Project kick-off: four-wheel-drive rover chassis kit

Our customer sells robotics kits to schools and clubs. They need a small four-wheel-drive rover chassis that pupils build themselves and then fit with their own electronics. We plan for 2,000 kits a year. It is a cheap product, and cost matters in every decision.

The rover carries 0.5 kg of batteries and boards on indoor floors and carpet. It must turn on the spot and climb a 20° ramp. Top speed should be 0.25 to 0.4 m/s, so that a beginner can catch it. Pupils will jam the wheels under furniture with the power on, and that must not strip the drive. Fingers must not reach any gears.

Built, it must fit a storage space 240 mm long, 230 mm wide and 170 mm high, and weigh no more than 600 g without payload. Midway between the axles we want 50 mm of clearance. The top needs a flat area of 65 x 130 mm, free of upstanding parts. Pupils have a cross-head screwdriver and a small spanner, with no glue or soldering.

It must accept:
- four AA cells (6 V) and a motor driver with two channels of 2 A each, on 2.54 mm headers
- an ultrasonic sensor with two 16 mm transducers at 26 mm centres, facing forward at least 110 mm above the floor; fixed at first, later turned by a micro servo with a body of 23 x 12.2 mm
- a rocker switch for a 19.2 x 13 mm cut-out

Schools hold spare hobby drive units and wheels, and ours must interchange with them. The case is 70 x 22.5 x 19 mm, with two M3 holes 17.5 mm apart, 20.5 mm from the shaft. The shaft is 5.4 mm in diameter, 3.7 mm across its flats and 37 mm from tip to tip.

Processes and suppliers are open.

# The design

**What the wheels have to do**

I start with weight. I allow 490 g for the chassis; with 500 g of payload that is 9.7 N, or 2.4 N a wheel. On an uneven floor two diagonal wheels can carry it all, so I design each corner for 5 N.

Steering linkages cost parts and would not turn the rover on the spot, so I drive the two sides at different speeds. The tyres then scrub sideways, which sets the drive torque. With a wheelbase of 146 mm and a track of 177 mm, the contact points lie 73 mm fore and aft and 88.5 mm out. At a friction coefficient of 1, each tyre must pull 2.43 x 73 / 114.7 = 1.55 N. On a 65 mm wheel that is 0.050 N m. The 20° ramp needs less: 9.7 x sin 20° / 4 x 0.0325 = 0.027 N m.

One motor a side, with a belt to the second wheel, would save two motors, but each would have to give 0.10 N m in a turn. A drive unit of the spare's size is good for about 0.08 N m continuously. So each wheel gets its own motor.

**Getting 50 mm under the belly**

The obvious layout bolts the drive units flat under a deck. On 65 mm wheels the deck's underside is then only 44 mm above the floor, and the cases hang down to 21 mm. Wheels of 78 mm would bring the deck to 50 mm, but they need a fifth more torque, and the cases would still be at 28 mm.

Instead I stand the drive units up in the legs of an arch. Upright legs would bring the motor's end within 3 mm of the deck, with no room for leads. Leaning them inward at 56° to the floor leaves over 7 mm above the motor's corner. The arch's underside is 29 mm above the axles, so 61.5 mm above the floor.

Each side frame is two identical flat plates, 3 mm thick, with the 19 mm cases clamped between them by M3 x 30 bolts. The plate is symmetrical, so one shape serves all four places. Two brass spacers, 19 mm long, hold each pair apart between the drives. The deck, 188 x 140 x 2.5 mm, sits on eight small steel angle brackets.

For the plates I compare moulded frames, bent aluminium, laser-cut acrylic and milled polycarbonate. A mould this size is hard to pay back at 2,000 kits. Aluminium would survive falls, but it would short the pupils' bare boards. Acrylic needs no moulds and insulates, but it is brittle: it may crack in a fall from a table, and its sharp edges could cut a pupil. So every plate, the mast included, is polycarbonate, which is tough and insulates too. It costs more, and it is milled because a laser chars it. A cutter leaves round corners, so those that tabs, nut, switch and servo fill have a small relief. The payload hardly stresses the deck: 4.9 N in the middle of a 79 mm span gives 97 N mm, under 2 MPa over the 50 mm of deck left between the screw rows.

**A slow drive that has to survive a jam**

The motor is a bought 6 V brushed type, size 130, with 3.3 mN m at stall. The common 48 to 1 reduction would turn the wheel at 237 rpm, which is 0.8 m/s, twice the limit. I need about 120 to 1. An 8-tooth pinion turns the drive through 90° into a 28-tooth crown gear. Three spur stages follow: 10 to 38, 10 to 30 and 8 to 24. That makes 119.7 to 1. At 11,400 motor rpm the wheel turns at 95 rpm, or 0.32 m/s.

Jammed, the wheel sees 3.3 x 119.7 x 0.65 mN m, about 0.25 N m. On the last gear's 9 mm pitch radius that is 28 N. One fine module throughout would be simpler, but the teeth have to grow with the torque: modules 0.5, 0.5, 0.6 and 0.75. The last mesh is 3.2 mm wide, so its root stress is 28 / (3.2 x 0.75 x 0.33), about 35 MPa, and no other root passes 40. Acetal yields at about 65. The spur stages share two axes 12 mm apart, which fits them into the spare's case.

The output shaft is two acetal ends joined by a 2 mm pin of bolt steel, which carries the wheel's bending. The second gear runs free on that pin. The crown and third gears run on a fixed pin in the case. All gears are moulded acetal, and the case is two ABS shells closed by two screws. A soft TPU strap holds the motor in.

I could buy whole drive units, and I keep that open, because the frame takes the common pattern. Making them lets me size the teeth for the jam. The price is tooling: I estimate 110,000 dollars for drives and wheels, or 11 dollars a kit over five years. That is heavy for a cheap product.

**Wheels, wiring and the sensor**

The hub is moulded ABS with a 7.5 mm deep socket for the flatted shaft. A socket that presses along its whole length would take nearly 100 N to push on, too much for younger pupils. So its walls and four ribs grip only the last 3.4 mm, less than half the length, which takes under 50 N. Nearer the mouth the walls stand just clear and only steady the wheel. A hollow TPE tyre stretches over its flanges. The wheel stands 4.5 mm from the outer plate, which clears the 2.4 mm bolt heads.

Each motor arrives with two soldered leads. They rise between the plates, are held to a spacer by a hook-and-loop strap and end in one four-way 2.54 mm plug a side, standing in an oval in the deck. A loop of slack lets the plug be drawn toward the driver. Both motors of a side share a channel, so a full stall draws 2 x 1 A.

The sensor looks through 19 mm openings in a polycarbonate mast, 132.5 mm above the floor. The mast stands over the servo opening. Until a servo is fitted, a polycarbonate key fills that opening and takes the mast's two tabs, so the mast can neither slide nor turn. One M3 screw through a washer below pulls on a nut trapped in the stem. The foot has holes for a servo horn. Two loose clamp plates, for the sensor and the servo, come in the bag.

**Building it**

The drives come closed and greased. The pupil screws brackets and spacers to the plates, lays two drives on an outer plate, straps down the leads, adds the inner plate and bolts through. The frames stand up, the plugs go through the ovals and the deck is screwed on from above. Mast and wheels follow. That is 33 screws, all cross-recessed. The frame screws have nylon patches, because polycarbonate creeps and liquid thread lock cracks it. To change a drive, the pupil pulls the wheels of that side, takes off the inner plate and opens the hook-and-loop strap; a cable tie would need scissors. The two drives of a side share a plug, so a loose spare's leads have to be crimped into it.

**Check against the brief**

- Size: met, 211 x 203 x 147 mm against 240 x 230 x 170 mm.
- Mass: 490 g estimated against 600 g; to be weighed.
- Payload of 0.5 kg: met on deck stress, under 2 MPa where polycarbonate yields at about 60.
- Turning on the spot: met on a flat, hard floor with a centred load, 0.050 against 0.08 N m; on carpet to be tested. Ramp: met, 0.027 against 0.08 N m.
- Speed: met, 0.32 m/s unloaded, within 0.25 to 0.4.
- Jammed wheel: not shown yet. A steady stall puts up to 40 MPa on the teeth against 65, but the notch effect and the blow of the running rotor, when a wheel stops dead, have to be worked out; to be tested, with the motor's heating. A stalled motor makes 6 W of heat and can burn fingers. Protection from that is missed: each motor needs a resettable fuse beside the plug, sleeved because it runs hot itself once tripped; its rating has to be worked out.
- Gears out of reach: met, the case is closed.
- Clearance midway: met, 61.5 against 50 mm. Beside the wheels the leg tips are only 17 mm up.
- Flat area: met, 71 x 149 mm against 65 x 130 mm, between the screw heads and behind the mast. Four AA cells: met for room, side by side they take 58 x 51 mm of it.
- Driver: not shown for the current, because 2 x 1 A at stall leaves nothing of a channel's 2 A for the motors' spread, so their highest stall current must be asked of the maker; missed for a channel with a plain two-pin header, because the two motors of a side end in a four-way plug. Their leads must be joined ahead of a two-way plug.
- Sensor height: met, 132.5 against 110 mm; its 16 mm transducers fit the 19 mm openings, which are 26 mm apart. Switch: the cut-out is there, but a frame plate passes 12 mm under the deck at its front edge, so the depth of a real switch is to be tested, and one that fouls the plate needs the cut-out moved back. Servo: its 23 x 12.2 mm body fits the 23.4 x 12.7 mm opening; the turning mast is to be tested.
- Spares: case, shaft and wheel fit on the given sizes; missed for the speed, because a common 48 to 1 spare turns 2.5 times as fast as the other wheels, and for the wiring, because a pupil can't crimp a loose drive's leads into the shared plug. Lever terminals must take a spare's bare leads, and can join each side's leads for the two-way plug; their place between the plates and the route of the leads have to be worked out. Could the buyer stock spares of 120 to 1?
- Tools: met, the screws and nuts suit the pupils' tools and the hook-and-loop straps open by hand. A wheel should press on with under 50 N; its grip on the shaft is to be tested.
- Cost: not costed; the tooling is the main risk. Bought 120 to 1 drives must be priced and jam-tested before moulds are ordered.

The weak spots are my own trade-offs. Polycarbonate makes a cheap product dearer, and a fall from a table is still to be tested. The frames are rigid, so a wheel can lift on uneven floors. A turn on two diagonal wheels then takes 0.10 N m each, over the continuous 0.08, and how long the motors bear that has to be worked out. The mast screw is only finger tight, and I expect the mast to bear about 10 N at its head from the front but only 6 N from behind, which is also to be tested. The gears have little tooth overlap when all play is taken up, so their bores must be held to about 0.03 mm. There are no seals and no brake.

**Open points**

The model below still lacks these changes, which all hold up its release:
- The motor fuses and the choice between bought and moulded drives.
- The lever terminals and the two-way plugs.

design.py (build123d, millimetres) builds the pieces and their assembly, and ends with product, the parts list, where each made piece names the folder of its shop programs. Its other words: bodies: what moves as one, the first standing still; joins: how the copies of a body hold; joints: a tree, each at 0 in the pose drawn; flexible: thin and springy; couples: gears, screws, belts and cables; rolls: how it runs on the floor; cables: drawn only; order: each copy with the way it comes from, and how far; show: about six seconds of the product at work; along: threaded on before the wire is fixed; beside: lies by the product; carries: the load of its use; yearly: how many are made in a year; spec: the ratings, loads, sizes and flows of such a product; drives: what moves each axis; tools: tool points with their payload; tolerances: datums, sizes and fits that matter, by piece. Part 1 of 2:

FILE: design.py
"""Four wheel drive rover chassis: a polycarbonate deck on two arch frames, with a gearmotor and a wheel in each leg.

x runs along the axles, the front is -y, the robot's right is -x.
"""
from math import acos, atan2, cos, degrees, hypot, pi, radians, sin, tan

from build123d import *


UP = (Align.CENTER, Align.CENTER, Align.MIN)
DOWN = (Align.CENTER, Align.CENTER, Align.MAX)
BOTH = (-1, 1)
DRAFT, PIN_DRAFT = 1, 0.6
M3, M3_CLEAR, M3_COLLAR = 3, 3.5, 7.5
SCREW_CHAMFER = 0.12  # at a screw's end, in diameters
RELIEF_D, RELIEF_INSET = 1, 0.3  # a small cutter's bite in the plates' corners that another part fills; the other inner corners keep the cutter's radius, which isn't drawn

WHEEL_D, WHEEL_W = 65, 26
WHEEL_GAP = 4.5  # from the outer plate, which clears the bolt heads
RIM_D, RIM_FLANGE, RIM_BORE, RIM_EDGE = 53, 1.5, 46, 0.6
LEDGE_BORE, LEDGE_AT = 43, (-6, 8.5)  # the barrel steps in between these heights
WELL_WALL = 1.7  # round the step, under the tyre
BEAD_D, BEAD_W = 49.6, 3  # the tyre's seat between the flanges
BEAD_STRETCH = 1.5  # 3%: it grips with about three times the 0.15 N m at which the tyre skids
SPOKES, SPOKE_TIP, SPOKE_VALLEY, SPOKE_BLEND = 5, 6, 11, 3
SPOKE_FACE, SPOKE_BACK = 12, 2  # heights over the wheel's middle plane
SPOKE_FALL, SPOKE_WALL = 2, 1.5  # the face falls toward the rim
DISH_D, DISH_FLOOR, CAP_D, CAP_TOP = 18, 7.5, 11, 9.3
STUD_D, STUD_H, STUD_CIRCLE = 2.2, 1.2, 12.2  # mock wheel nuts round the cap
BOSS_D, BOSS_CORE = 7.8, 3.4  # the hub's boss on the shaft
SOCKET_DEPTH, SOCKET_PRESS, SOCKET_PLAY = 7.5, 0.02, 0.04  # it presses along the ribs only, and stands clear nearer its mouth
GATE_ROOM = (5, 1.8, 0.7)  # a slot in the socket's floor for the gate's stub on the shaft's tip
RIB_R, RIB_L, RIB_CRUSH = 0.5, 3.4, 0.08  # four crush ribs by the socket's floor grip the shaft, also when the socket comes out large; it goes on with under 50 N
TREAD_ROWS, TREAD_DEPTH, TREAD_BLOCK, TREAD_SKEW = 24, 0.7, 5.6, 3.5
TREAD_INNER, TREAD_SHOULDER = (1.5, 6.6), (8.2, 12.5)  # from and to, across the tyre
TYRE_CROWN = 1.7  # how far the tread falls to its shoulders
TYRE_WALL = 1.9

# Gearbox, TT pattern: z along the output shaft toward the wheel, x toward the motor, origin in the seam
BOX_T, BOX_W, BOX_NOSE, BOX_END, BOX_CORNER = 19, 22.5, 11.3, 26.8, 4
BOX_WALL, BOX_FLOOR = 1, 1
NECK_END, NECK_WALL = 38, 0.9
LUG_W, LUG_T, LUG_END, LUG_X, LUG_HOLE = 5, 3, 16.6, 14, 2.6
BOLT_X, BOLT_PITCH, BOLT_HOLE, BOLT_L = 20.5, 17.5, 3.15, 30
CASE_SCREW_X, CASE_SCREW_Y, CASE_SCREW_D, CASE_SCREW_L = 23.8, 5.8, 2, 14
CASE_HEAD_D, CASE_HEAD_SINK, CASE_PILOT = 3.8, 1.8, 1.5
CORING_X, CORING_Y, CORING_D = 24.4, 9, 1.6  # thins the corner beside each screw
PEG_XY, PEG_D, PEG_H = 8.3, 1.4, 2
PIP_D, PIP_H = 4, 1.8
HOOK_X, HOOK_L, HOOK_W, HOOK_H = 31.5, 3.5, 5, 1.6
STRAP_W, STRAP_END_W, STRAP_T, STRAP_TIP, STRAP_WINDOW = 11.6, 9, 0.8, 28.8, (4.1, 5.6)
STRAP_EYE = (9, 6.4)  # round the motor's rear boss
STRAP_STRETCH = 0.4
SHAFT_D, SHAFT_FLATS, SHAFT_L, SHAFT_CORE = 5.4, 3.7, 37, 1.6  # TT gearmotor shaft
COLLAR_D, COLLAR_T = 7, 1.2  # keeps the inboard end of the shaft in the case
PIN_D, PIN_L, PIN_CHAMFER, PIN_ROOM = 2, 18, 0.2, 0.6  # the room takes up a dowel's length tolerance
SEAT_FLOOR = 1.5  # solid under each end of the shaft's pin: the press stops on it, and it bears about 300 N
KNURL_L = 4.5  # hidden; its crests are 2.06 across, so they pass the second gear's bore, and it is drawn plain
PRESS, SLIP, RUN = 0.02, 0.04, 0.1  # fits of the moulded pieces, whose bores come off ground core pins
END_PLAY, SHAFT_PLAY = 0.1, 0.2  # at each face along the fixed pin, and along the output shaft

# Gear train, 28/8 x 38/10 x 30/10 x 24/8 = 119.7 to 1
# The teeth grow with the torque. In a stall, with one tooth loaded at its tip, no root has a nominal stress over 40 MPa; acetal yields at 65.
# With all play taken up, each spur mesh keeps a contact ratio of about 1.1.
FAST_TEETH = (0.5, 20, 0.3, 1)  # module, pressure angle, shift, and the pinion's addendum in modules
MIDDLE_TEETH, SLOW_TEETH = (0.6, 25, 0.25, 0.95), (0.75, 25, 0.25, 0.92)
BACKLASH = 0.1
PINION_Z, CROWN_Z, CROWN_PINION_Z = 8, 28, 10
SECOND_Z, SECOND_PINION_Z, THIRD_Z, THIRD_PINION_Z, OUTPUT_Z = 38, 10, 30, 8, 24
CENTRES = SLOW_TEETH[0] * (OUTPUT_Z + THIRD_PINION_Z) / 2
CROWN_AT, SECOND_AT, THIRD_AT, OUTPUT_AT = -4.2, -1, 3.1, 4.9  # each gear's back, over the seam
THRUST_AT = 8.3  # the faces in the shells that the gears end against
SECOND_FACE, THIRD_FACE, OUTPUT_FACE, CROWN_PINION_TOP = 1.8, 1.4, THRUST_AT - SHAFT_PLAY - OUTPUT_AT, 1.4
OUTPUT_WEB, OUTPUT_RIM = 1.8, 6  # the output gear is cored from behind, out to this radius
CROWN_RING = (6.8, 7.9)  # inner and outer radius of the face teeth
PINION_L, PINION_CAP = 4.5, 0.9
PINION_HUB = (5, 3)  # diameter and length of the plain ring that takes the knurl of the motor's shaft
FIXED_PIN_AT, SHAFT_PIN_AT = -8.2, -7

# Motor, size 130: z along its shaft, the front face at 0
MOTOR_D, MOTOR_FLATS, CAN_L, MOTOR_CAP = 20.1, 15.1, 20, 5
MOTOR_BOSS_D, MOTOR_BOSS_H, MOTOR_SHAFT_D, MOTOR_SHAFT_OUT = 6.1, 1.6, 2, 9
CAN_WALL, CAP_SPIGOT = 0.6, 1.5
NOTCH_W, NOTCH_L = 4.5, 2
MAGNET_BORE, MAGNET_W, MAGNET_L = 13.4, 11.5, 13
ROTOR_D, STACK_L, STACK_MID = 12.8, 8, -9.5
COMMUTATOR_D, BRUSH_AT, BUSH_D, BUSH_L = 3.6, -22, 4.6, 1.6
TAG_X, TAG_OUT, TAG_W, TAG_T = 6, 9.2, 2, 0.3
MOTOR_L = CAN_L + MOTOR_CAP

# Arch plate: x along the rover, y up from the axles
ARCH_T, WHEELBASE, ARCH_TOP, ARCH_UNDER = 3, 146, 55.5, 29
LEG_ANGLE, LEG_W, LEG_TIP, LEG_CORNER = 56, 25, 12.6, 5
AXLE_HOLE, PIP_HOLE, HOOK_WINDOW = 9.4, 4.8, (4.3, 6.6)
POST_Y, BRACKET_ROW, SPACER_ROW = 29.5, 49.5, 39
FRAME_X = 58.5  # the middle of a pair of plates

# Angle bracket and spacer
BRACKET_T, BRACKET_W, BRACKET_HOLE_AT, BRACKET_R, BRACKET_COLLAR = 1.6, 8.4, 6.5, 0.8, 1.3
SPACER_AF = 5.5
BRACKET_SCREW_L, SPACER_SCREW_L, MAST_SCREW_L = 6, 8, 16

# Deck
DECK_L, DECK_W, DECK_T, DECK_CORNER, DECK_HOLE = 188, 140, 2.5, 4.5, 4
SERVO_Y, SERVO_OPENING, SERVO_HOLES, SERVO_HOLE = -74.7, (23.4, 12.7), (14.5, 19), 3.2  # SG90 micro servo
FRONT_HOLE_Y = -87.3
SWITCH_AT, SWITCH_OPENING = (-52, 68), (13, 19.2)
ROUND_AT, ROUND_D = (16.5, 50), 13
OVAL_X, OVAL = 50.5, (16, 9)
SIDE_SLOT_YS, SIDE_SLOT = (-43, 35), (12.7, 5.4)
DECK_SLOTS = [  # x, y, length, width, angle
    (0, 7.5, *OVAL, 0), (0, -58, 10.3, 3, 0),
    (-24.5, -24, 8.8, 3.6, 90), (-24.5, 24, 8.8, 3.6, 90), (25, 71.5, 8.6, 3.6, 0), (8.5, 41.5, 8.6, 3.6, 135),
    (-27.5, 77.5, 8.6, 4.5, 0), (8.5, 77.5, 8.6, 4.5, 0), (29, -21.5, 8.6, 4.5, 0),
    (-28, 41, 8.6, 4.5, 90), (28.5, 7.5, 8.6, 4.5, 90), (59.5, 72, 8.6, 4.5, 90),
]

# Sensor mast: y up from the shoulders that stand on the foot. It stands over the middle of the servo opening.
MAST_T, HEAD_L, HEAD_H, HEAD_AT, STEM_W = 2.5, 66, 29, 39, 21
EYE_D, EYE_PITCH, BRIDGE, CLAMP_PITCH = 19, 26, (13, 20.5), 56  # HC-SR04: 16 mm transducers, 26 apart
TAB_W, TAB_L, TAB_PITCH, TAB_PLAY = 4.6, 3.5, 11.6, 0.35
SCREW_SLOT, NUT_SLOT, NUT_AT = (3.3, 10.5), (5.8, 2.7), 4
FOOT_W, FOOT_L, FOOT_FRONT, FOOT_CORNER = 35, 24, 5, 2
HORN_Y, HORN_D, HORN_SLOT, HORN_PITCH = 13, 7.2, (6.6, 3.5), 20  # for a servo's horn
WASHER_D, WASHER_T = 15, 3  # cut from the arch plates' sheet
KEY_PLAY, KEY_CORNER, M3_CLOSE = 0.2, 1, 3.2  # the key and its close hole centre screw and washer in the servo opening

# The kit's loose parts, which the buyer fits with a sensor or a servo; until then they lie to the left of the rover
PIN_NOTCH = (16, 8.5)  # in the sensor's back plate, for the HC-SR04's header
SERVO_PLATE, SERVO_WINDOW, SERVO_NOTCH = (49, 26), (25.5, 14.3), (2.6, 6.2)  # round an SG90's body and its lead
HORN_SCREW_D, HORN_SCREW_L, HORN_HEAD_D, HORN_POINT = 2.2, 6.5, 4.2, 1.76  # for the foot on a servo's horn
LOOSE_SCREWS, LOOSE_PITCH = 5, 9  # two for each plate and a spare, each with its nut
LOOSE_XS, LOOSE_Y = (122, 153, 172, 194), -33  # sensor plate, servo plate, screws, nuts

# Leads, their plugs (Molex SL, for a 2.54 header) and the hook-and-loop straps that hold them to the spacers
LEAD_D, PLUG_PITCH, PLUG, PLUG_RIB = 1.3, 2.54, (2.6, 10.2, 13.5), 0.6
PLUG_X, PLUG_PROUD = 51.5, 2  # each stands in its oval, 1.2 clear all round; a finger between the plates lifts it further
LOOP_X, LOOP_Y = 65, 17  # where the slack turns back
LEAD_STRAP_BORE, LEAD_STRAP_W, LEAD_STRAP_T = 7.5, 5, 1.2
LEAD_STRAP_RISE, LEAD_STRAP_OUT = 0.64, 0.5  # over the spacer's axis, and outboard of its middle
LEAD_STRAP_LAP = 2.5  # the strap lies double from this far below its middle

AXLE_Z = WHEEL_D / 2
DECK_Z = AXLE_Z + BRACKET_ROW + BRACKET_HOLE_AT  # the deck's underside
DECK_TOP = DECK_Z + DECK_T
SPACER_Z = AXLE_Z + SPACER_ROW
PLUG_Z = DECK_TOP + PLUG_PROUD - PLUG[2]
PLATE_BACKS = (FRAME_X + BOX_T / 2, FRAME_X - BOX_T / 2 - ARCH_T)  # inboard faces of the outer and the inner plate
WHEEL_AT = BOX_T / 2 + ARCH_T + WHEEL_GAP + WHEEL_W / 2  # the wheel's middle, from the gearbox's seam
SEAT = (MOTOR_D + 0.2, MOTOR_FLATS + 0.1)  # the motor's room in the neck
NECK_TOP = SEAT[1] / 2 + NECK_WALL
STRAP_END = BOX_END + MOTOR_L - STRAP_STRETCH


def polar(radius, angle):
    return radius * cos(angle), radius * sin(angle)


def mirrored(points):
    """The points of one half, then the same points back along the other side of the x axis."""
    return [*points, *[(x, -y) for x, y in reversed(points)]]


def outline(points):
    with BuildSketch(mode=Mode.PRIVATE) as sketch:
        with BuildLine():
            Polyline(*points, close=True)
        make_face()
    face = sketch.sketch.faces()[0]
    return face if face.normal_at().Z > 0 else -face


def flatted(diameter, flats):
    """A circle with two flats, which face y."""
    with BuildSketch(mode=Mode.PRIVATE) as sketch:
        Circle(diameter / 2)
        Rectangle(diameter + 1, flats, mode=Mode.INTERSECT)
    return sketch.sketch


def cored_hole(diameter, depth):
    """The room of a core pin that rises from z = 0, and tapers to this diameter at its end."""
    with BuildPart(mode=Mode.PRIVATE) as pin:
        Cone(diameter / 2 + depth * tan(radians(PIN_DRAFT)), diameter / 2, depth, align=UP)
    return pin.part


# ---------------------------------------------------------------- polycarbonate plates

def relief_spots(width, height):
    """Where a small cutter clears the corners of an opening, so that a square part fits it."""
    return GridLocations(width - 2 * RELIEF_INSET, height - 2 * RELIEF_INSET, 2, 2)

def make_deck():
    with BuildPart() as deck:
        with BuildSketch():
            RectangleRounded(DECK_W, DECK_L, DECK_CORNER)
            for back in PLATE_BACKS:
                with GridLocations(2 * (back - BRACKET_HOLE_AT), 2 * POST_Y, 2, 2):
                    Circle(DECK_HOLE / 2, mode=Mode.SUBTRACT)
            with Locations((0, SERVO_Y)):
                Rectangle(*SERVO_OPENING, mode=Mode.SUBTRACT)
                with relief_spots(*SERVO_OPENING):
                    Circle(RELIEF_D / 2, mode=Mode.SUBTRACT)
                with Locations(*[(side * x, 0) for x in SERVO_HOLES for side in BOTH]):
                    Circle(SERVO_HOLE / 2, mode=Mode.SUBTRACT)
            with Locations((0, FRONT_HOLE_Y)):
                Circle(M3_CLEAR / 2, mode=Mode.SUBTRACT)
            with Locations(SWITCH_AT):
                Rectangle(*SWITCH_OPENING, mode=Mode.SUBTRACT)
                with relief_spots(*SWITCH_OPENING):
                    Circle(RELIEF_D / 2, mode=Mode.SUBTRACT)
            with Locations(ROUND_AT):
                Circle(ROUND_D / 2, mode=Mode.SUBTRACT)
            with GridLocations(2 * OVAL_X, 0, 2, 1):
                SlotOverall(*OVAL, rotation=90, mode=Mode.SUBTRACT)
                with Locations(*[(0, y) for y in SIDE_SLOT_YS]):
                    SlotOverall(*SIDE_SLOT, rotation=90, mode=Mode.SUBTRACT)
            for x, y, length, width, angle in DECK_SLOTS:
                with Locations((x, y)):
                    SlotOverall(length, width, rotation=angle, mode=Mode.SUBTRACT)
        extrude(amount=DECK_T)
    return deck.part


def make_arch_plate():
    slope = radians(LEG_ANGLE)

    def edge(height, side):
        return WHEELBASE / 2 - height / tan(slope) + side * LEG_W / 2 / sin(slope), height

    def tip(side):
        return (WHEELBASE / 2 + LEG_TIP * cos(slope) + side * LEG_W / 2 * sin(slope),
                -LEG_TIP * sin(slope) + side * LEG_W / 2 * cos(slope))

    half = [edge(ARCH_UNDER, -1), tip(-1), tip(1), edge(ARCH_TOP, 1)]
    legs = Pos(WHEELBASE / 2, 0) * Rot(Z=180 - LEG_ANGLE), Pos(-WHEELBASE / 2, 0) * Rot(Z=LEG_ANGLE)
    with BuildPart() as plate:
        with BuildSketch() as sketch:
            add(outline([*half, *[(-x, y) for x, y in reversed(half)]]))
            fillet(sketch.vertices().sort_by(Axis.Y)[:4], LEG_CORNER)
            with Locations(*[(end * POST_Y, row) for end in BOTH for row in (BRACKET_ROW, SPACER_ROW)]):
                Circle(M3_CLEAR / 2, mode=Mode.SUBTRACT)
            with Locations(*legs):
                Circle(AXLE_HOLE / 2, mode=Mode.SUBTRACT)
                with Locations((CENTRES, 0)):
                    Circle(PIP_HOLE / 2, mode=Mode.SUBTRACT)
                with Locations(*[(BOLT_X, side * BOLT_PITCH / 2) for side in BOTH]):
                    Circle(M3_CLEAR / 2, mode=Mode.SUBTRACT)
                with Locations((HOOK_X + HOOK_L / 2, 0)):
                    Rectangle(*HOOK_WINDOW, mode=Mode.SUBTRACT)
        extrude(amount=ARCH_T)
    return plate.part


def make_mast():
    stem = (Align.CENTER, Align.MIN)
    with BuildPart() as mast:
        with BuildSketch():
            Rectangle(STEM_W, HEAD_AT, align=stem)
            with Locations(*[(side * TAB_PITCH / 2, -TAB_L) for side in BOTH]):
                Rectangle(TAB_W, TAB_L, align=stem)
            with Locations((0, HEAD_AT)):
                SlotOverall(HEAD_L, HEAD_H)
                Rectangle(*BRIDGE, mode=Mode.SUBTRACT)
                with GridLocations(EYE_PITCH, 0, 2, 1):
                    Circle(EYE_D / 2, mode=Mode.SUBTRACT)
                with GridLocations(CLAMP_PITCH, 0, 2, 1):
                    Circle(M3_CLEAR / 2, mode=Mode.SUBTRACT)
            Rectangle(*SCREW_SLOT, align=stem, mode=Mode.SUBTRACT)
            with Locations((0, NUT_AT)):
                Rectangle(*NUT_SLOT, align=stem, mode=Mode.SUBTRACT)
                # relieved sideways, which leaves the nut its ledges
                with Locations(*[(side * NUT_SLOT[0] / 2, RELIEF_D / 2 - 0.02) for side in BOTH]):
                    Circle(RELIEF_D / 2, mode=Mode.SUBTRACT)
            # relief at the tabs' roots, so that the shoulders sit down on the foot
            with Locations(*[(side * TAB_PITCH / 2 + edge * (TAB_W / 2 + RELIEF_INSET), -RELIEF_INSET) for side in BOTH for edge in BOTH]):
                Circle(RELIEF_D / 2, mode=Mode.SUBTRACT)
        extrude(amount=MAST_T)
    return mast.part


def tab_slots():
    with BuildSketch(mode=Mode.PRIVATE) as slots:
        with GridLocations(TAB_PITCH, 0, 2, 1):
            Rectangle(TAB_W + TAB_PLAY, MAST_T + TAB_PLAY)
            with relief_spots(TAB_W + TAB_PLAY, MAST_T + TAB_PLAY):
                Circle(RELIEF_D / 2)
    return slots.sketch


def make_mast_foot():
    with BuildPart() as foot:
        with BuildSketch():
            with Locations((0, FOOT_L / 2 - FOOT_FRONT)):
                RectangleRounded(FOOT_W, FOOT_L, FOOT_CORNER)
            Circle(M3_CLEAR / 2, mode=Mode.SUBTRACT)
            add(tab_slots(), mode=Mode.SUBTRACT)
            with Locations((0, HORN_Y)):
                Circle(HORN_D / 2, mode=Mode.SUBTRACT)
                with GridLocations(HORN_PITCH, 0, 2, 1):
                    SlotOverall(*HORN_SLOT, mode=Mode.SUBTRACT)
        extrude(amount=MAST_T)
    return foot.part


def make_mast_key():
    """Fills the servo opening while no servo is fitted: it takes the mast's tabs and screw, so the mast neither slides nor turns."""
    # cut beside the deck from the same sheet, so that it lies flush and the washer bears flat on both
    with BuildPart() as key:
        with BuildSketch():
            RectangleRounded(*(side - KEY_PLAY for side in SERVO_OPENING), KEY_CORNER)
            Circle(M3_CLOSE / 2, mode=Mode.SUBTRACT)
            add(tab_slots(), mode=Mode.SUBTRACT)
        extrude(amount=DECK_T)
    return key.part


def make_mast_washer():
    # lies under the key and laps the deck ahead of and behind the opening
    with BuildPart() as washer:
        with BuildSketch():
            Circle(WASHER_D / 2)
            Circle(M3_CLOSE / 2, mode=Mode.SUBTRACT)
        extrude(amount=WASHER_T)
    return washer.part


def make_sensor_plate():
    """Two screws draw it against the back of an HC-SR04, whose board it clamps to the mast's head."""
    with BuildPart() as plate:
        with BuildSketch():
            SlotOverall(HEAD_L, HEAD_H)
            with GridLocations(CLAMP_PITCH, 0, 2, 1):
                Circle(M3_CLEAR / 2, mode=Mode.SUBTRACT)
            with Locations((0, -HEAD_H / 2)):
                Rectangle(*PIN_NOTCH, align=(Align.CENTER, Align.MIN), mode=Mode.SUBTRACT)
        extrude(amount=MAST_T)
    return plate.part


def make_servo_plate():
    """Two screws in the deck's outer servo holes draw it against the lugs of an SG90."""
    with BuildPart() as plate:
        with BuildSketch():
            SlotOverall(*SERVO_PLATE)
            Rectangle(*SERVO_WINDOW, mode=Mode.SUBTRACT)
            with Locations((SERVO_WINDOW[0] / 2, 0)):
                Rectangle(*SERVO_NOTCH, align=(Align.MIN, Align.CENTER), mode=Mode.SUBTRACT)
            with GridLocations(2 * SERVO_HOLES[-1], 0, 2, 1):
                Circle(M3_CLEAR / 2, mode=Mode.SUBTRACT)
        extrude(amount=MAST_T)
    return plate.part


def make_bracket():
    """Equal legs along x and z from the outside corner, each with a tapped collar."""
    root = BRACKET_R + BRACKET_T
    faces = Plane((BRACKET_HOLE_AT, 0, 0), (1, 0, 0), (0, 0, 1)), Plane((0, 0, BRACKET_HOLE_AT), (0, 0, 1), (1, 0, 0))
    with BuildPart() as bracket:
        with BuildSketch(Plane.XZ):
            with Locations((root, root)):
                Circle(root)
                Circle(BRACKET_R, mode=Mode.SUBTRACT)
            Rectangle(root, root, align=Align.MIN, mode=Mode.INTERSECT)
        extrude(amount=BRACKET_W / 2, both=True)
        with BuildSketch(*faces):
            Circle(BRACKET_W / 2)
            Rectangle(BRACKET_HOLE_AT - root, BRACKET_W, align=(Align.MAX, Align.CENTER))
        extrude(amount=BRACKET_T)
        with Locations(*faces):
            Cylinder((M3 + BRACKET_T) / 2, BRACKET_T + BRACKET_COLLAR, align=UP)
            Cylinder(M3 / 2, BRACKET_T + BRACKET_COLLAR, align=UP, mode=Mode.SUBTRACT)
    return bracket.part


# ---------------------------------------------------------------- wheel

def star(inset):
    """The five spokes, running on into the rim."""
    half = pi / SPOKES
    valley_x, valley_y = polar(SPOKE_VALLEY, half)
    lean = atan2(valley_y - SPOKE_TIP / 2, RIM_BORE / 2 - valley_x)
    valley = SPOKE_VALLEY - inset / sin(half + lean)
    end = RIM_BORE / 2 + 1 - 1.8 * inset
    width = valley * sin(half) - (end - valley * cos(half)) * tan(lean)
    points = []
    for k in range(SPOKES):
        turn, corner = 2 * half * k, atan2(width, end)
        points += [polar(hypot(end, width), turn - corner), polar(hypot(end, width), turn + corner), polar(valley, turn + half)]
    with BuildSketch(mode=Mode.PRIVATE) as sketch:
        add(outline(points))
        fillet(sketch.vertices().sort_by_distance((0, 0, 0))[:SPOKES], SPOKE_BLEND + inset)
    return sketch.sketch


def spokes(inset):
    """The star, domed toward the middle; with an inset, the room inside it."""
    top = SPOKE_FACE - inset
    with BuildPart(mode=Mode.PRIVATE) as body:
        with BuildSketch(Plane.XY.offset(SPOKE_BACK)):
            add(star(inset))
        extrude(amount=top - SPOKE_BACK, taper=DRAFT)
        with BuildSketch(Plane.XZ.rotated((0, 0, 180 / SPOKES))):
            add(outline([(SPOKE_VALLEY + 3, top), (RIM_D / 2, top), (RIM_D / 2, top - SPOKE_FALL)]))
        revolve(axis=Axis.Z, mode=Mode.SUBTRACT)
    return body.part


def make_hub():
    """z points outboard from the wheel's middle plane."""
    side, slope = WHEEL_W / 2, tan(radians(DRAFT))
    bore, bead, flange = RIM_BORE / 2, BEAD_D / 2, side - RIM_FLANGE
    ledge, (low, high) = LEDGE_BORE / 2, LEDGE_AT
    shaft_tip = SHAFT_L / 2 - WHEEL_AT
    boss_end = shaft_tip - SOCKET_DEPTH
    underside = DISH_FLOOR - SPOKE_WALL
    solid, hollow = spokes(0), spokes(SPOKE_WALL)
    rib_x, rib_y = ((across - RIB_CRUSH) / 2 + RIB_R for across in (SHAFT_D, SHAFT_FLATS))

    def drafted(radius, z):
        return radius + abs(z - SPOKE_BACK) * slope, z

    with BuildPart() as mouth:
        Cone(SHAFT_D / 2 + SOCKET_PLAY, (SHAFT_D + SOCKET_PLAY) / 2, SOCKET_DEPTH - RIB_L, align=UP)
        Box(2 * SHAFT_D, SHAFT_FLATS + SOCKET_PLAY, 2 * SOCKET_DEPTH, mode=Mode.INTERSECT)
    with BuildPart() as rib:
        Cylinder(RIB_R, RIB_L, align=UP)
        chamfer(rib.edges().sort_by(Axis.Z)[0], 0.3)
    with BuildPart() as hub:
        # spokes, cored out from behind
        add(solid)
        add(hollow, mode=Mode.SUBTRACT)
        # the dish in the middle, with its cap
        with Locations((0, 0, underside)):
            Cone(DISH_D / 2 + SPOKE_WALL + 0.4, DISH_D / 2 + SPOKE_WALL + 0.6, SPOKE_FACE - underside, align=UP)
        with BuildSketch(Plane.XZ):
            add(outline([(0, CAP_TOP), (CAP_D / 2 - 0.4, CAP_TOP), (CAP_D / 2, CAP_TOP - 0.4), (CAP_D / 2 + 0.2, DISH_FLOOR),
                         (DISH_D / 2 - 0.6, DISH_FLOOR), (DISH_D / 2, SPOKE_FACE), (0, SPOKE_FACE)]))
        revolve(axis=Axis.Z, mode=Mode.SUBTRACT)
        with Locations((0, 0, DISH_FLOOR)), PolarLocations(STUD_CIRCLE / 2, SPOKES):
            Cone(STUD_D / 2, STUD_D / 2 - 0.1, STUD_H, align=UP)
        # rim, with a step in its barrel and a well behind the step
        with BuildSketch(Plane.XZ) as rim:
            add(outline([drafted(ledge, SPOKE_BACK), drafted(ledge, high), drafted(bore, high), drafted(bore, side - 1.5), (bore + 1.3, side),
                         (RIM_D / 2, side), (RIM_D / 2, flange + 0.1), (bead, flange), (bead, -flange), (RIM_D / 2, -flange - 0.1),
                         (RIM_D / 2, -side), (bore + 1.3, -side), drafted(bore, 1 - side), drafted(bore, low), drafted(ledge, low)]))
            fillet(rim.vertices().filter_by(lambda v: v.X > RIM_D / 2 - 0.01 and abs(v.Y) > side - 0.01), RIM_EDGE)
        revolve(axis=Axis.Z)
        with BuildSketch(Plane.XZ):
            add(outline([(ledge + WELL_WALL, low + WELL_WALL + 0.3), (bead, low + WELL_WALL), (RIM_D / 2, 0),
                         (bead, high - WELL_WALL), (ledge + WELL_WALL, high - WELL_WALL - 0.3)]))
        revolve(axis=Axis.Z, mode=Mode.SUBTRACT)
        # boss, with the socket for a TT gearmotor shaft
        with Locations((0, 0, boss_end)):
            Cone(BOSS_D / 2, BOSS_D / 2 + (underside - boss_end) * slope, underside - boss_end, align=UP)
        with BuildSketch(Plane.XY.offset(boss_end)):
            add(flatted(SHAFT_D - SOCKET_PRESS, SHAFT_FLATS - SOCKET_PRESS))
        extrude(amount=SOCKET_DEPTH, mode=Mode.SUBTRACT)
        chamfer(hub.faces().sort_by(Axis.Z)[0].inner_wires()[0].edges(), 0.4)
        with Locations((0, 0, boss_end)):
            add(mouth.part, mode=Mode.SUBTRACT)
        with Locations(*[(x, y, shaft_tip - RIB_L) for way in BOTH for x, y in ((way * rib_x, 0), (0, way * rib_y))]):
            add(rib.part)
        with Locations((0, 0, shaft_tip)):
            Cone(BOSS_CORE / 2, BOSS_CORE / 2 - 0.2, CAP_TOP - SPOKE_WALL - shaft_tip, align=UP, mode=Mode.SUBTRACT)
            Box(*GATE_ROOM, align=UP, mode=Mode.SUBTRACT)
    return hub.part


def tread_radius(top, across):
    return top - TYRE_CROWN * (2 * across / WHEEL_W) ** 2


def crown_line(top, side):
    """Three points of the tread's arc across the tyre."""
    return [(tread_radius(top, z), z) for z in (-side, 0, side)]


def make_tyre():
    """Hollow, drawn unstretched: its two beads grip the rim between the flanges."""
    side, bead, lip = WHEEL_W / 2, (BEAD_D - BEAD_STRETCH) / 2, RIM_D / 2 + 0.1
    flange, carcass = side - RIM_FLANGE, WHEEL_D / 2 - TREAD_DEPTH
    lining, inside = carcass - TYRE_WALL, side - TYRE_WALL
    pitch, top_of_blocks = 360 / TREAD_ROWS, WHEEL_D - tread_radius(WHEEL_D / 2, TREAD_INNER[0])
    with BuildPart() as blocks:
        # one row of tread: two slanted blocks that make a chevron, and a square one on each shoulder
        with BuildSketch(Plane.XZ.rotated((0, 0, -pitch))):
            with BuildLine():
                ThreePointArc(*crown_line(top_of_blocks, side))
                ThreePointArc(*crown_line(carcass - 0.5, side))
                for z in -side, side:
                    Line((tread_radius(top_of_blocks, side), z), (tread_radius(carcass - 0.5, side), z))
            make_face()
        revolve(axis=Axis.Z, revolution_arc=2 * pitch)
        with BuildSketch(Plane.YZ):
            for way in BOTH:
                for (near, far), lead, trail in (TREAD_INNER, TREAD_SKEW / 2, -TREAD_SKEW / 2), (TREAD_SHOULDER, -1, -1):
                    add(outline([(lead - TREAD_BLOCK / 2, way * near), (lead + TREAD_BLOCK / 2, way * near),
                                 (trail + TREAD_BLOCK / 2, way * far), (trail - TREAD_BLOCK / 2, way * far)]))
        extrude(amount=WHEEL_D, mode=Mode.INTERSECT)
    with BuildPart() as tyre:
        with BuildSketch(Plane.XZ):
            with BuildLine():
                ThreePointArc(*crown_line(carcass, side - 0.25))
                ThreePointArc(*crown_line(lining, inside))
                shoulder = tread_radius(carcass, side - 0.25)
                for way in BOTH:
                    Polyline(*[(r, way * z) for r, z in [
                        (shoulder, side - 0.25), (shoulder - 0.6, side), (lip + 0.2, side), (lip, flange + 0.1), (bead, flange),
                        (bead, flange - BEAD_W), (RIM_D / 2 + 0.5, flange - BEAD_W + 0.3), (tread_radius(lining, inside), inside)]])
            make_face()
            with Locations((carcass, 0)):
                Rectangle(0.5, 0.5)  # a fine rib round the middle
        revolve(axis=Axis.Z)
        add([block.rotate(Axis.Z, pitch * (row + 0.5), transform=True) for row in range(TREAD_ROWS) for block in blocks.solids()])
    return tyre.part


# ---------------------------------------------------------------- gearbox

def involute(angle):
    return tan(angle) - angle


def half_tooth(teeth, module, angle, shift, thinning, radius):
    """Half the angle that an involute tooth takes up at this radius."""
    pressure, pitch = radians(angle), module * teeth / 2
    thickness = module * (pi / 2 + 2 * shift * tan(pressure)) - thinning
    return thickness / (2 * pitch) + involute(pressure) - involute(acos(min(1, pitch * cos(pressure) / radius)))


def spur(teeth, form, pinion=False, gap_first=False):
    """A spur gear's outline with fully rounded roots, and a tooth or a gap on +x. Pinions are shifted out; wheels are shifted in and give the backlash."""
    module, angle, shift, addendum = form
    shift, thinning, addendum = (shift, 0, addendum) if pinion else (-shift, BACKLASH, 1)
    root, start, tip = (module * (teeth / 2 + shift + rise) for rise in (-1.25, -0.75, addendum))
    radii = [start + (tip - start) * share for share in (0, 0.2, 0.4, 0.7, 1)]
    flank, step = [(r, half_tooth(teeth, module, angle, shift, thinning, r)) for r in radii], 2 * pi / teeth
    with BuildSketch(mode=Mode.PRIVATE) as gear:
        with BuildLine():
            for k in range(teeth):
                middle = step * (k + gap_first / 2)
                rising, falling = ([polar(r, middle + way * a) for r, a in flank] for way in BOTH)
                for side in rising, falling:
                    ThreePointArc(*side[:3])
                    ThreePointArc(*side[2:])
                Line(rising[-1], falling[-1])
                ThreePointArc(falling[0], polar(root, middle + step / 2), polar(start, middle + step - flank[0][1]))
        make_face()
    return gear.sketch


def crown_tooth(radius, root, tip):
    """A face tooth's section at this radius: the rack that rolls with the motor's pinion there. Heights are from the motor's axis."""
    (module, angle, shift, _), rolling = FAST_TEETH, radius * PINION_Z / CROWN_Z
    slope = tan(acos(module * PINION_Z / 2 * cos(radians(angle)) / rolling))
    half = rolling * (pi / PINION_Z - half_tooth(PINION_Z, module, angle, shift, 0, rolling)) - BACKLASH * 0.75
    return outline(mirrored([(z, half - (z + rolling) * slope) for z in (root, tip)]))


def make_pinion():
    """z along the motor's shaft, whose end stops on the floor of the bore at z = 0. The hub grips the knurl; under the teeth the shaft is plain."""
    hub_d, hub_l = PINION_HUB
    with BuildPart() as pinion:
        with BuildSketch(Plane.XY.offset(PINION_CAP)):
            add(spur(PINION_Z, FAST_TEETH, pinion=True, gap_first=True))
        extrude(amount=-PINION_L)
        with Locations((0, 0, PINION_CAP - PINION_L)):
            Cylinder(hub_d / 2, hub_l, align=DOWN)
        Cylinder((MOTOR_SHAFT_D - PRESS) / 2, PINION_L + hub_l, align=DOWN, mode=Mode.SUBTRACT)
        chamfer(pinion.faces().sort_by(Axis.Z)[0].inner_wires()[0].edges(), 0.3)
    return pinion.part


def make_crown_gear():
    module, _, shift, _ = FAST_TEETH
    disc_top = -module * (PINION_Z / 2 + shift + 1.3)
    tooth_top = -module * (PINION_Z / 2 + shift - 0.8)
    with BuildPart() as tooth:
        for radius in CROWN_RING[0], sum(CROWN_RING) / 2, CROWN_RING[1]:
            with BuildSketch(Plane((radius, 0, -CROWN_AT), (0, 0, 1), (1, 0, 0))):
                add(crown_tooth(radius, disc_top, tooth_top))
        loft(ruled=True)
    with BuildPart() as gear:
        Cylinder(CROWN_RING[1] + 0.1, disc_top - CROWN_AT, align=UP)
        with PolarLocations(0, CROWN_Z):
            add(tooth.part)
        with BuildSketch():
            add(spur(CROWN_PINION_Z, FAST_TEETH, pinion=True, gap_first=True))
        extrude(amount=CROWN_PINION_TOP - CROWN_AT)
        Cylinder(PIN_D - 0.1, THIRD_AT - END_PLAY - CROWN_AT, align=UP)  # spaces the third gear off the motor's pinion
        Hole((PIN_D + RUN) / 2)
    return gear.part


def compound_gear(teeth, form, face, pinion_teeth, pinion_form, height, gap_first):
    with BuildPart() as gear:
        with BuildSketch():
            add(spur(teeth, form, gap_first=gap_first))
        extrude(amount=face)
        with BuildSketch():
            add(spur(pinion_teeth, pinion_form, pinion=True, gap_first=gap_first))
        extrude(amount=height)
        Hole((PIN_D + RUN) / 2)
    return gear.part


def make_second_gear():
    return compound_gear(SECOND_Z, FAST_TEETH, SECOND_FACE, SECOND_PINION_Z, MIDDLE_TEETH, OUTPUT_AT - SHAFT_PLAY - SECOND_AT, gap_first=False)


def make_third_gear():
    return compound_gear(THIRD_Z, MIDDLE_TEETH, THIRD_FACE, THIRD_PINION_Z, SLOW_TEETH, THRUST_AT - END_PLAY - THIRD_AT, gap_first=True)


def shaft_stub(back, pin_depth):
    """One end of the output shaft, from its inner face at z = 0: thrust collar, journal, two flats, and the blind seat of the pin."""
    collar, length = THRUST_AT - SHAFT_PLAY - back, SHAFT_L / 2 - back
    journal, core = BOX_T / 2 + 0.8 - back, cored_hole(SHAFT_CORE, length - pin_depth - SEAT_FLOOR)
    with BuildPart() as stub:
        Cylinder(SHAFT_D / 2, journal, align=UP)
        with BuildSketch():
            add(flatted(SHAFT_D, SHAFT_FLATS))
        extrude(amount=length)
        chamfer(stub.edges().group_by(Axis.Z)[-1], 0.3)
        with Locations((0, 0, collar)):
            Cylinder(COLLAR_D / 2, COLLAR_T, align=DOWN)
        with Locations(Pos(0, 0, length) * Rot(X=180)):
            add(core, mode=Mode.SUBTRACT)
        Cylinder((PIN_D - PRESS) / 2, pin_depth, align=UP, mode=Mode.SUBTRACT)
        chamfer(stub.faces().sort_by(Axis.Z)[0].inner_wires()[0].edges(), 0.3)
    return stub.part


def make_output_gear():
    cored = OUTPUT_FACE - OUTPUT_WEB
    with BuildPart() as gear:
        with BuildSketch():
            add(spur(OUTPUT_Z, SLOW_TEETH))
            Circle(SHAFT_D / 2 - 0.5, mode=Mode.SUBTRACT)
        extrude(amount=OUTPUT_FACE)
        with BuildSketch(Plane.XZ):
            add(outline([(SHAFT_D / 2 + 0.2, 0), (COLLAR_D / 2, cored), (OUTPUT_RIM - 0.5, cored), (OUTPUT_RIM, 0)]))
        revolve(axis=Axis.Z, mode=Mode.SUBTRACT)
        add(shaft_stub(OUTPUT_AT, SHAFT_PIN_AT + PIN_L - OUTPUT_AT))
    return gear.part


def make_shaft_end():
    """The bare inboard end of the output shaft, which takes an encoder disc."""
    back = SHAFT_PLAY - SECOND_AT
    return shaft_stub(back, -SHAFT_PIN_AT - back)


def make_shaft_pin():
    """Joins the two ends of the output shaft and bears the wheel's moment. Its knurled ends stop on the floors of their seats, which leaves the second gear its end play."""
    with BuildPart() as pin:
        Cylinder(PIN_D / 2, PIN_L, align=UP)
        chamfer(pin.edges().filter_by(GeomType.CIRCLE), PIN_CHAMFER)
    return pin.part


BOLT_SPOTS = [(BOLT_X, side * BOLT_PITCH / 2) for side in BOTH]
CASE_SCREW_SPOTS = [(CASE_SCREW_X, side * CASE_SCREW_Y) for side in BOTH]
CORING_SPOTS = [(CORING_X, side * CORING_Y) for side in BOTH]
PEG_SPOTS = [(-PEG_XY, side * PEG_XY) for side in BOTH]


def shell():
    """What both halves of the gearbox share. The seam lies on z = 0."""
    from_nose = (Align.MIN, Align.CENTER)
    depth, bolt_hole = BOX_T / 2 - BOX_FLOOR, cored_hole(BOLT_HOLE, BOX_T / 2)
    with BuildPart() as neck:
        with BuildSketch(Plane.YZ.offset(BOX_END - 0.6)):
            add(flatted(SEAT[0] + 2 * NECK_WALL, 2 * NECK_TOP))
        extrude(amount=NECK_END)
        with BuildSketch():
            Rectangle(NECK_END, 2 * BOX_W, align=from_nose)
        extrude(amount=BOX_T, taper=DRAFT, mode=Mode.INTERSECT)
    with BuildPart() as seat:
        with BuildSketch(Plane.YZ):
            add(flatted(*SEAT))
        extrude(amount=NECK_END + 1)
        with BuildSketch():
            with Locations((BOX_END - 0.1, 0)):
                Rectangle(MOTOR_L, 2 * BOX_W, align=from_nose)
        extrude(amount=BOX_T, taper=DRAFT, mode=Mode.INTERSECT)
    with BuildPart() as room:
        # room for the gears, round the bosses of pegs, bolts and screws
        with BuildSketch():
            with Locations((BOX_WALL - BOX_NOSE, 0)):
                Rectangle(BOX_NOSE + BOX_END - 2 * BOX_WALL - 0.2, BOX_W - 2 * BOX_WALL, align=from_nose)
            with Locations(*[(-BOX_NOSE, side * BOX_NOSE) for side in BOTH]):
                RectangleRounded(*[2 * (BOX_NOSE - PEG_XY + 1.5)] * 2, 1.5, mode=Mode.SUBTRACT)
            for (x, y), boss in [(spot, 2.45) for spot in BOLT_SPOTS] + [(spot, 2.65) for spot in CASE_SCREW_SPOTS]:
                with Locations((x - boss + BOX_W / 2, y + (BOX_W / 2 - boss) * (1 if y > 0 else -1))):
                    RectangleRounded(BOX_W, BOX_W, boss, mode=Mode.SUBTRACT)
        extrude(amount=depth, taper=DRAFT)
        fillet(room.edges().group_by(Axis.Z)[-1], 0.3)
    with BuildPart() as half:
        with BuildSketch() as plan:
            with Locations((-BOX_NOSE, 0)):
                Rectangle(BOX_NOSE + BOX_END, BOX_W, align=from_nose)
            fillet(plan.vertices().group_by(Axis.X)[0], BOX_CORNER)
        extrude(amount=BOX_T / 2, taper=DRAFT)
        fillet(half.edges().group_by(Axis.Z)[-1], 0.5)
        add(neck.part)
        # nose lug
        with BuildSketch() as lug:
            with Locations((-LUG_END, 0)):
                Rectangle(LUG_END - BOX_NOSE + 0.6, LUG_W, align=from_nose)
            fillet(lug.vertices().group_by(Axis.X)[0], 1)
            with Locations((-LUG_X, 0)):
                Circle(LUG_HOLE / 2, mode=Mode.SUBTRACT)
        extrude(amount=LUG_T / 2)
        # hook for the strap: a ramp toward the motor, a square catch toward the gears
        with BuildSketch(Plane.XZ):
            add(outline([(HOOK_X, NECK_TOP), (HOOK_X + HOOK_L, NECK_TOP), (HOOK_X + 1, NECK_TOP + HOOK_H), (HOOK_X, NECK_TOP + HOOK_H)]))
        extrude(amount=HOOK_W / 2, both=True)
        add(room.part, mode=Mode.SUBTRACT)
        add(seat.part, mode=Mode.SUBTRACT)
        with Locations((BOX_END - 1, 0, 0)):
            Cylinder((MOTOR_BOSS_D + 0.1) / 2, 3, rotation=(0, 90, 0), mode=Mode.SUBTRACT)  # centres the motor
        # bearing of the output shaft, and the bolt holes
        with Locations((0, 0, THRUST_AT)):
            Cylinder(COLLAR_D / 2 + 0.5, depth - THRUST_AT, align=UP)
        Hole((SHAFT_D + RUN) / 2)
        with Locations(*BOLT_SPOTS):
            add(bolt_hole, mode=Mode.SUBTRACT)
    return half.part


def pin_seat(depth, play):
    """A blind seat with a lead-in. The fixed pin is pressed into the inner shell's, and the outer shell's slips over it."""
    radius = (PIN_D + play) / 2
    with BuildPart(mode=Mode.PRIVATE) as seat:
        Cylinder(radius, depth, align=UP)
        Cone(radius + 0.3, radius, 0.3, align=UP)
    return seat.part


def make_outer_shell():
    """The half toward the wheel: pip, pegs and the heads of the two screws."""
    seat = pin_seat(FIXED_PIN_AT + PIN_L + PIN_ROOM - THRUST_AT, SLIP)
    screw_hole, coring = cored_hole(CASE_SCREW_D + 0.2, BOX_T / 2), cored_hole(CORING_D, BOX_T / 2 - CASE_HEAD_SINK - 0.5)
    with BuildPart() as half:
        add(shell())
        with Locations((CENTRES, 0, THRUST_AT)):
            Cylinder(PIP_D / 2, BOX_T / 2 + PIP_H - THRUST_AT, align=UP)
        chamfer(half.edges().group_by(Axis.Z)[-1], 0.3)
        with Locations((CENTRES, 0, THRUST_AT)):
            add(seat, mode=Mode.SUBTRACT)
        with Locations(*PEG_SPOTS):
            Cylinder(PEG_D / 2, PEG_H, align=DOWN)
        chamfer(half.edges().group_by(Axis.Z)[0], 0.3)
        with Locations(*[(x, y, BOX_T / 2) for x, y in CASE_SCREW_SPOTS]):
            Cylinder(CASE_HEAD_D / 2 + 0.15, CASE_HEAD_SINK, align=DOWN, mode=Mode.SUBTRACT)
        with Locations(*CASE_SCREW_SPOTS):
            add(screw_hole, mode=Mode.SUBTRACT)
        with Locations(*CORING_SPOTS):
            add(coring, mode=Mode.SUBTRACT)
    return half.part


def make_inner_shell():
    """The half that the gears are stacked in: the fixed pin's boss, and holes for pegs and screws."""
    boss_top = -CROWN_AT + END_PLAY
    seat = pin_seat(-FIXED_PIN_AT - boss_top, -PRESS)
    pilot, coring = cored_hole(CASE_PILOT, BOX_T / 2), cored_hole(CORING_D, BOX_T / 2)
    with BuildPart() as half:
        add(shell())
        with Locations((CENTRES, 0, boss_top)):
            Cone(PIN_D + 0.2, PIN_D + 0.3, BOX_T / 2 - BOX_FLOOR - boss_top, align=UP)
            add(seat, mode=Mode.SUBTRACT)
        with Locations(*PEG_SPOTS):
            Cylinder((PEG_D + RUN) / 2, PEG_H + 0.8, align=UP, mode=Mode.SUBTRACT)
        with Locations(*CASE_SCREW_SPOTS):
            add(pilot, mode=Mode.SUBTRACT)
        with Locations(*CORING_SPOTS):
            add(coring, mode=Mode.SUBTRACT)
    return half.part


def stirrup(grown):
    """The strap's inside (grown = 0) or outside (1), seen from its edge. The legs open a little, for draft."""
    flat, flare = MOTOR_FLATS / 2 + 0.02, 0.12
    inside = [(STRAP_TIP, NECK_TOP + 0.02 + flare), (NECK_END + 0.3, NECK_TOP + 0.02), (NECK_END + 2.3, flat + flare), (STRAP_END, flat)]
    with BuildSketch(mode=Mode.PRIVATE) as side:
        add(outline(mirrored([(x + grown * shift, z + grown * STRAP_T) for (x, z), shift in zip(inside, (0, 0.3, 0.3, STRAP_T))])))
        fillet(side.vertices().group_by(Axis.X)[-1], 1 + grown * STRAP_T)
    return side.sketch


def strap_plan():
    return outline(mirrored([(STRAP_TIP, STRAP_W / 2), (STRAP_END + STRAP_T, STRAP_END_W / 2)]))


def make_strap():
    """A soft, clear stirrup over the motor's end, in the gearbox's coordinates. It is drawn unstretched."""
    with BuildPart() as strap:
        with BuildSketch(Plane.XZ):
            add(stirrup(1))
            add(stirrup(0), mode=Mode.SUBTRACT)
        extrude(amount=STRAP_W, both=True)
        with BuildSketch():
            add(strap_plan())
        extrude(amount=BOX_T, both=True, mode=Mode.INTERSECT)
        with Locations((HOOK_X, 0, 0)):
            Box(*STRAP_WINDOW, 2 * BOX_T, align=(Align.MIN, Align.CENTER, Align.CENTER), mode=Mode.SUBTRACT)
        with BuildSketch(Plane.YZ.offset(STRAP_END)):
            RectangleRounded(*STRAP_EYE, 2, rotation=90)
        extrude(amount=STRAP_T, both=True, mode=Mode.SUBTRACT)
    return strap.part


# ---------------------------------------------------------------- motor (bought)

def make_motor_can():
    with BuildPart() as can:
        with BuildSketch():
            add(flatted(MOTOR_D, MOTOR_FLATS))
        extrude(amount=-CAN_L)
        fillet(can.edges().group_by(Axis.Z)[-1], 0.9)
        Cylinder(MOTOR_BOSS_D / 2, MOTOR_BOSS_H, align=UP)
        with BuildSketch(Plane.XY.offset(-CAN_WALL)):
            add(flatted(MOTOR_D - 2 * CAN_WALL, MOTOR_FLATS - 2 * CAN_WALL))
        extrude(amount=-CAN_L, mode=Mode.SUBTRACT)
        Hole(BUSH_D / 2)
        with Locations((0, 0, -CAN_L)):
            Box(2 * MOTOR_D, NOTCH_W, NOTCH_L, align=UP, mode=Mode.SUBTRACT)  # keys the end cap
    return can.part


def make_motor_magnet():
    with BuildPart() as magnet:
        with BuildSketch(Plane.XY.offset(STACK_MID)):
            Circle(MOTOR_D / 2 - CAN_WALL)
            Circle(MAGNET_BORE / 2, mode=Mode.SUBTRACT)
            Rectangle(MOTOR_D, MAGNET_W, align=(Align.MIN, Align.CENTER), mode=Mode.INTERSECT)
        extrude(amount=MAGNET_L / 2, both=True)
    return magnet.part


def make_motor_bush():
    with BuildPart() as bush:
        Cylinder(BUSH_D / 2, BUSH_L, align=UP)
        Hole(MOTOR_SHAFT_D / 2 + 0.02)
    return bush.part


def make_motor_brush():
    """A leaf that bears on the commutator and leaves the cap as a solder tag."""
    leaf, wall = COMMUTATOR_D / 2, MOTOR_FLATS / 2 - 2.5
    path = [(leaf, -2), (leaf, 2), (TAG_X - TAG_T / 2, wall), (TAG_X - TAG_T / 2, TAG_OUT)]
    back = [(x + TAG_T, y - drop) for (x, y), drop in zip(path, (0, 0.15, 0.15, 0))]
    with BuildPart() as brush:
        with BuildSketch():
            add(outline(path + back[::-1]))
        extrude(amount=TAG_W / 2, both=True)
        with Locations((TAG_X, TAG_OUT - 0.8, 0)):
            Cylinder(0.45, 1, rotation=(0, 90, 0), mode=Mode.SUBTRACT)
    return brush.part


def make_motor_cap():
    with BuildPart() as cap:
        with BuildSketch(Plane.XY.offset(-CAN_L)):
            add(flatted(MOTOR_D, MOTOR_FLATS))
        extrude(amount=-MOTOR_CAP)
        fillet(cap.edges().group_by(Axis.Z)[0], 1.3)
        with BuildSketch(Plane.XY.offset(-CAN_L)):
            add(flatted(MOTOR_D - 2 * CAN_WALL, MOTOR_FLATS - 2 * CAN_WALL))
        extrude(amount=CAP_SPIGOT)
        with BuildSketch(Plane.XY.offset(-CAN_L)):
            add(flatted(MOTOR_D, NOTCH_W))
        extrude(amount=NOTCH_L)
        with BuildSketch(Plane.XY.offset(1.2 - MOTOR_L)):
            add(flatted(MOTOR_D - 3.2, MOTOR_FLATS - 3.2))
        extrude(amount=MOTOR_L, mode=Mode.SUBTRACT)
        with Locations((0, 0, -MOTOR_L)):
            Cylinder(MOTOR_BOSS_D / 2, MOTOR_BOSS_H, align=DOWN)
            Cylinder(BUSH_D / 2, 2.4, mode=Mode.SUBTRACT)
        Hole(MOTOR_SHAFT_D / 2 + 0.3)
        with Locations(*[(side * MOTOR_D / 2, 0, -CAN_L) for side in BOTH]):
            Box(1.2, 2, 2 * MOTOR_CAP, align=DOWN, mode=Mode.SUBTRACT)  # grooves for the crimping tool
        with Locations(*[(side * TAG_X, 0, BRUSH_AT) for side in BOTH]):
            Box(TAG_T, MOTOR_FLATS, TAG_W, align=(Align.CENTER, Align.MIN, Align.CENTER), mode=Mode.SUBTRACT)
    return cap.part


def make_motor_rotor():
    """Shaft, three-pole stack and commutator."""
    # the knurl under the pinion's hub, 2.06 over its crests, is drawn plain
    with BuildPart() as rotor:
        with Locations((0, 0, MOTOR_SHAFT_OUT)):
            Cylinder(MOTOR_SHAFT_D / 2, MOTOR_SHAFT_OUT + MOTOR_L + MOTOR_BOSS_H, align=DOWN)
        chamfer(rotor.edges().filter_by(GeomType.CIRCLE), 0.2)
        with BuildSketch(Plane.XY.offset(STACK_MID)):
            Circle(ROTOR_D / 2)
            Circle(ROTOR_D / 2 - 0.9, mode=Mode.SUBTRACT)
            with PolarLocations(ROTOR_D / 2, 3, start_angle=60):
                Rectangle(4, 1.6, mode=Mode.SUBTRACT)
            Circle(MOTOR_SHAFT_D)
            with PolarLocations(0, 3):
                Rectangle(ROTOR_D / 2 - 0.5, 1.8, align=(Align.MIN, Align.CENTER))
        extrude(amount=STACK_L / 2, both=True)
        with Locations((0, 0, BRUSH_AT + 0.6)):
            Cylinder(COMMUTATOR_D / 2, 4.6)
        with Locations((0, 0, -0.1)):
            Cylinder(COMMUTATOR_D / 2, 1, align=DOWN)  # thrust washer
    return rotor.part

def make_motor_winding():
    with BuildPart() as coil:
        with BuildSketch(Plane.YZ.offset(1.5)):
            with Locations((0, STACK_MID)):
                RectangleRounded(6, STACK_L + 4.4, 2)
        extrude(amount=3)
    with BuildPart() as winding:
        with PolarLocations(0, 3):
            add(coil.part)
        add(make_motor_rotor(), mode=Mode.SUBTRACT)
    return winding.part


# ---------------------------------------------------------------- standard parts

def pan_screw(diameter, length, head_d, head_h, collar_d=0, point=0):
    """A cross-recessed pan head screw; it bears on z = 0."""
    r, head, end = diameter / 2, head_d / 2, point or SCREW_CHAMFER * diameter
    rim = [(collar_d / 2, 0), (collar_d / 2, 0.6), (head, 0.7)] if collar_d else [(head, 0)]
    crown = (0.3 * head, head_h)
    with BuildPart() as screw:
        with BuildSketch(Plane.XZ):
            with BuildLine():
                Polyline(crown, (0, head_h), (0, -length), (0.2 if point else r - end, -length), (r, end - length), (r, 0), *rim, (head, 0.42 * head_h))
                ThreePointArc((head, 0.42 * head_h), (0.72 * head, 0.81 * head_h), crown)
            make_face()
        revolve(axis=Axis.Z)
        for plane in Plane.XZ, Plane.YZ:
            with BuildSketch(plane):
                add(outline([(-0.6 * head, head_h), (-0.2 * head, 0.3 * head_h), (0.2 * head, 0.3 * head_h), (0.6 * head, head_h)]))
            extrude(amount=0.12 * diameter, both=True, mode=Mode.SUBTRACT)
    return screw.part


def collar_screw(length):
    """DIN 967, M3."""
    return pan_screw(M3, length, 5.8, 2.35, collar_d=M3_COLLAR)


def make_bracket_screw():
    return collar_screw(BRACKET_SCREW_L)


def make_spacer_screw():
    return collar_screw(SPACER_SCREW_L)


def make_mast_screw():
    return collar_screw(MAST_SCREW_L)


def make_motor_bolt():
    return pan_screw(M3, BOLT_L, 5.6, 2.4)


def make_case_screw():
    return pan_screw(CASE_SCREW_D, CASE_SCREW_L, CASE_HEAD_D, 1.66, point=1.6)


def make_horn_screw():
    return pan_screw(HORN_SCREW_D, HORN_SCREW_L, HORN_HEAD_D, 1.83, point=HORN_POINT)


def hexagon(across_flats, height):
    """Tapped M3 right through."""
    with BuildPart() as piece:
        Cylinder(0.59 * across_flats, height, align=UP)
        chamfer(piece.edges().filter_by(GeomType.CIRCLE), 0.08 * across_flats)
        with BuildSketch():
            RegularPolygon(across_flats / 2, 6, major_radius=False)
        extrude(amount=height, mode=Mode.INTERSECT)
        Hole(M3 / 2)
    return piece.part


def make_nut():
    return hexagon(5.5, 2.4)


def make_spacer():
    return hexagon(SPACER_AF, BOX_T)


def make_gear_pin():
    with BuildPart() as pin:
        Cylinder(PIN_D / 2, PIN_L, align=UP)
        chamfer(pin.edges().filter_by(GeomType.CIRCLE), 0.2)
    return pin.part


def make_lead_plug():
    """Molex SL, four ways. The leads enter at z = 0; two ribs key it."""
    thick, _, high = PLUG
    with BuildPart() as plug:
        Box(*PLUG, align=UP)
        with Locations(*[(thick / 2, end * 1.5 * PLUG_PITCH, high) for end in BOTH]):
            Box(2 * PLUG_RIB, 0.8, high / 2, align=DOWN)
        with GridLocations(0, PLUG_PITCH, 1, 4):
            with Locations((0, 0, high)):
                Box(1, 1, high / 2, align=DOWN, mode=Mode.SUBTRACT)
    return plug.part


def make_lead_strap():
    """Hook-and-loop, closed round a bundle along y, with its end lapped underneath."""
    inside = LEAD_STRAP_BORE / 2
    with BuildPart() as strap:
        with BuildSketch(Plane.XZ):
            Circle(inside + 2 * LEAD_STRAP_T)
            with Locations((0, -LEAD_STRAP_LAP)):
                Rectangle(4 * inside, 4 * inside, align=(Align.CENTER, Align.MAX), mode=Mode.INTERSECT)
            Circle(inside + LEAD_STRAP_T)
            Circle(inside, mode=Mode.SUBTRACT)
        extrude(amount=LEAD_STRAP_W / 2, both=True)
    return strap.part


# ---------------------------------------------------------------- places

# name, side (x), end (y), and how far the wheel has turned, in teeth of its output gear
CORNERS = [("front right", -1, -1, -2), ("rear right", -1, 1, 0), ("front left", 1, -1, 0), ("rear left", 1, 1, 0)]


def up_the_leg(end):
    return Vector(0, -end * cos(radians(LEG_ANGLE)), sin(radians(LEG_ANGLE)))


def facing(point, way):
    """At this point with z along +x or -x, and y upward."""
    return Plane(point, (0, way, 0), (way, 0, 0)).location


def loose_row(x, y, count):
    return [Pos(x, y + k * LOOSE_PITCH) for k in range(count)]


def lying(head_d, shank_d, length):
    """A screw on the floor, on the rim of its head and the end of its shank, which points to +x."""
    tilt = atan2((head_d - shank_d) / 2, length)
    return Pos(0, 0, head_d / 2 * cos(tilt)) * Rot(Y=degrees(tilt) - 90)


GEARBOXES = [Plane((side * FRAME_X, end * WHEELBASE / 2, AXLE_Z), up_the_leg(end), (side, 0, 0)).location for _, side, end, _ in CORNERS]
OUTPUTS = [box * Rot(Z=corner[3] * 360 / OUTPUT_Z) for box, corner in zip(GEARBOXES, CORNERS)]
MOTORS = [box * Plane((BOX_END, 0, 0), (0, 1, 0), (-1, 0, 0)).location for box in GEARBOXES]
PLATES = [(side, back) for side in BOTH for back in PLATE_BACKS]
POSTS = [(side, back, end * POST_Y) for side, back in PLATES for end in BOTH]
SPACERS = [(side, end * POST_Y) for side in BOTH for end in BOTH]
MAST_Z = DECK_TOP + MAST_T
FLIP = Rot(X=180)

if __name__ == "__main__":
    arch_plate, bracket, spacer = make_arch_plate(), make_bracket(), make_spacer()
    bracket_screw, spacer_screw, motor_bolt, nut = make_bracket_screw(), make_spacer_screw(), make_motor_bolt(), make_nut()
    mast_screw, horn_screw = make_mast_screw(), make_horn_screw()
    outer_shell, inner_shell, case_screw, strap = make_outer_shell(), make_inner_shell(), make_case_screw(), make_strap()
    pinion, crown_gear, second_gear, third_gear = make_pinion(), make_crown_gear(), make_second_gear(), make_third_gear()
    output_gear, shaft_end, shaft_pin, gear_pin = make_output_gear(), make_shaft_end(), make_shaft_pin(), make_gear_pin()
    can, cap, magnet, bush = make_motor_can(), make_motor_cap(), make_motor_magnet(), make_motor_bush()
    brush, rotor, winding = make_motor_brush(), make_motor_rotor(), make_motor_winding()
    hub, tyre, lead_plug, lead_strap = make_hub(), make_tyre(), make_lead_plug(), make_lead_strap()
    assembly = Compound(children=[
        Pos(0, 0, DECK_Z) * make_deck(),  # Deck-1
        *[facing((side * back, 0, AXLE_Z), side) * arch_plate for side, back in PLATES],  # Arch plate
        *[Plane((side * back, y, DECK_Z), (-side, 0, 0), (0, 0, -1)).location * bracket for side, back, y in POSTS],  # Bracket
        *[facing((side * (back + ARCH_T), y, AXLE_Z + BRACKET_ROW), side) * bracket_screw for side, back, y in POSTS],  # Bracket screw
        *[Pos(side * (back - BRACKET_HOLE_AT), y, DECK_TOP) * bracket_screw for side, back, y in POSTS],  # Bracket screw
        *[facing((side * (FRAME_X - BOX_T / 2), y, SPACER_Z), side) * spacer for side, y in SPACERS],  # Spacer
        *[facing((side * (FRAME_X + way * (BOX_T / 2 + ARCH_T)), y, SPACER_Z), side * way) * spacer_screw for way in (1, -1) for side, y in SPACERS],  # Spacer screw
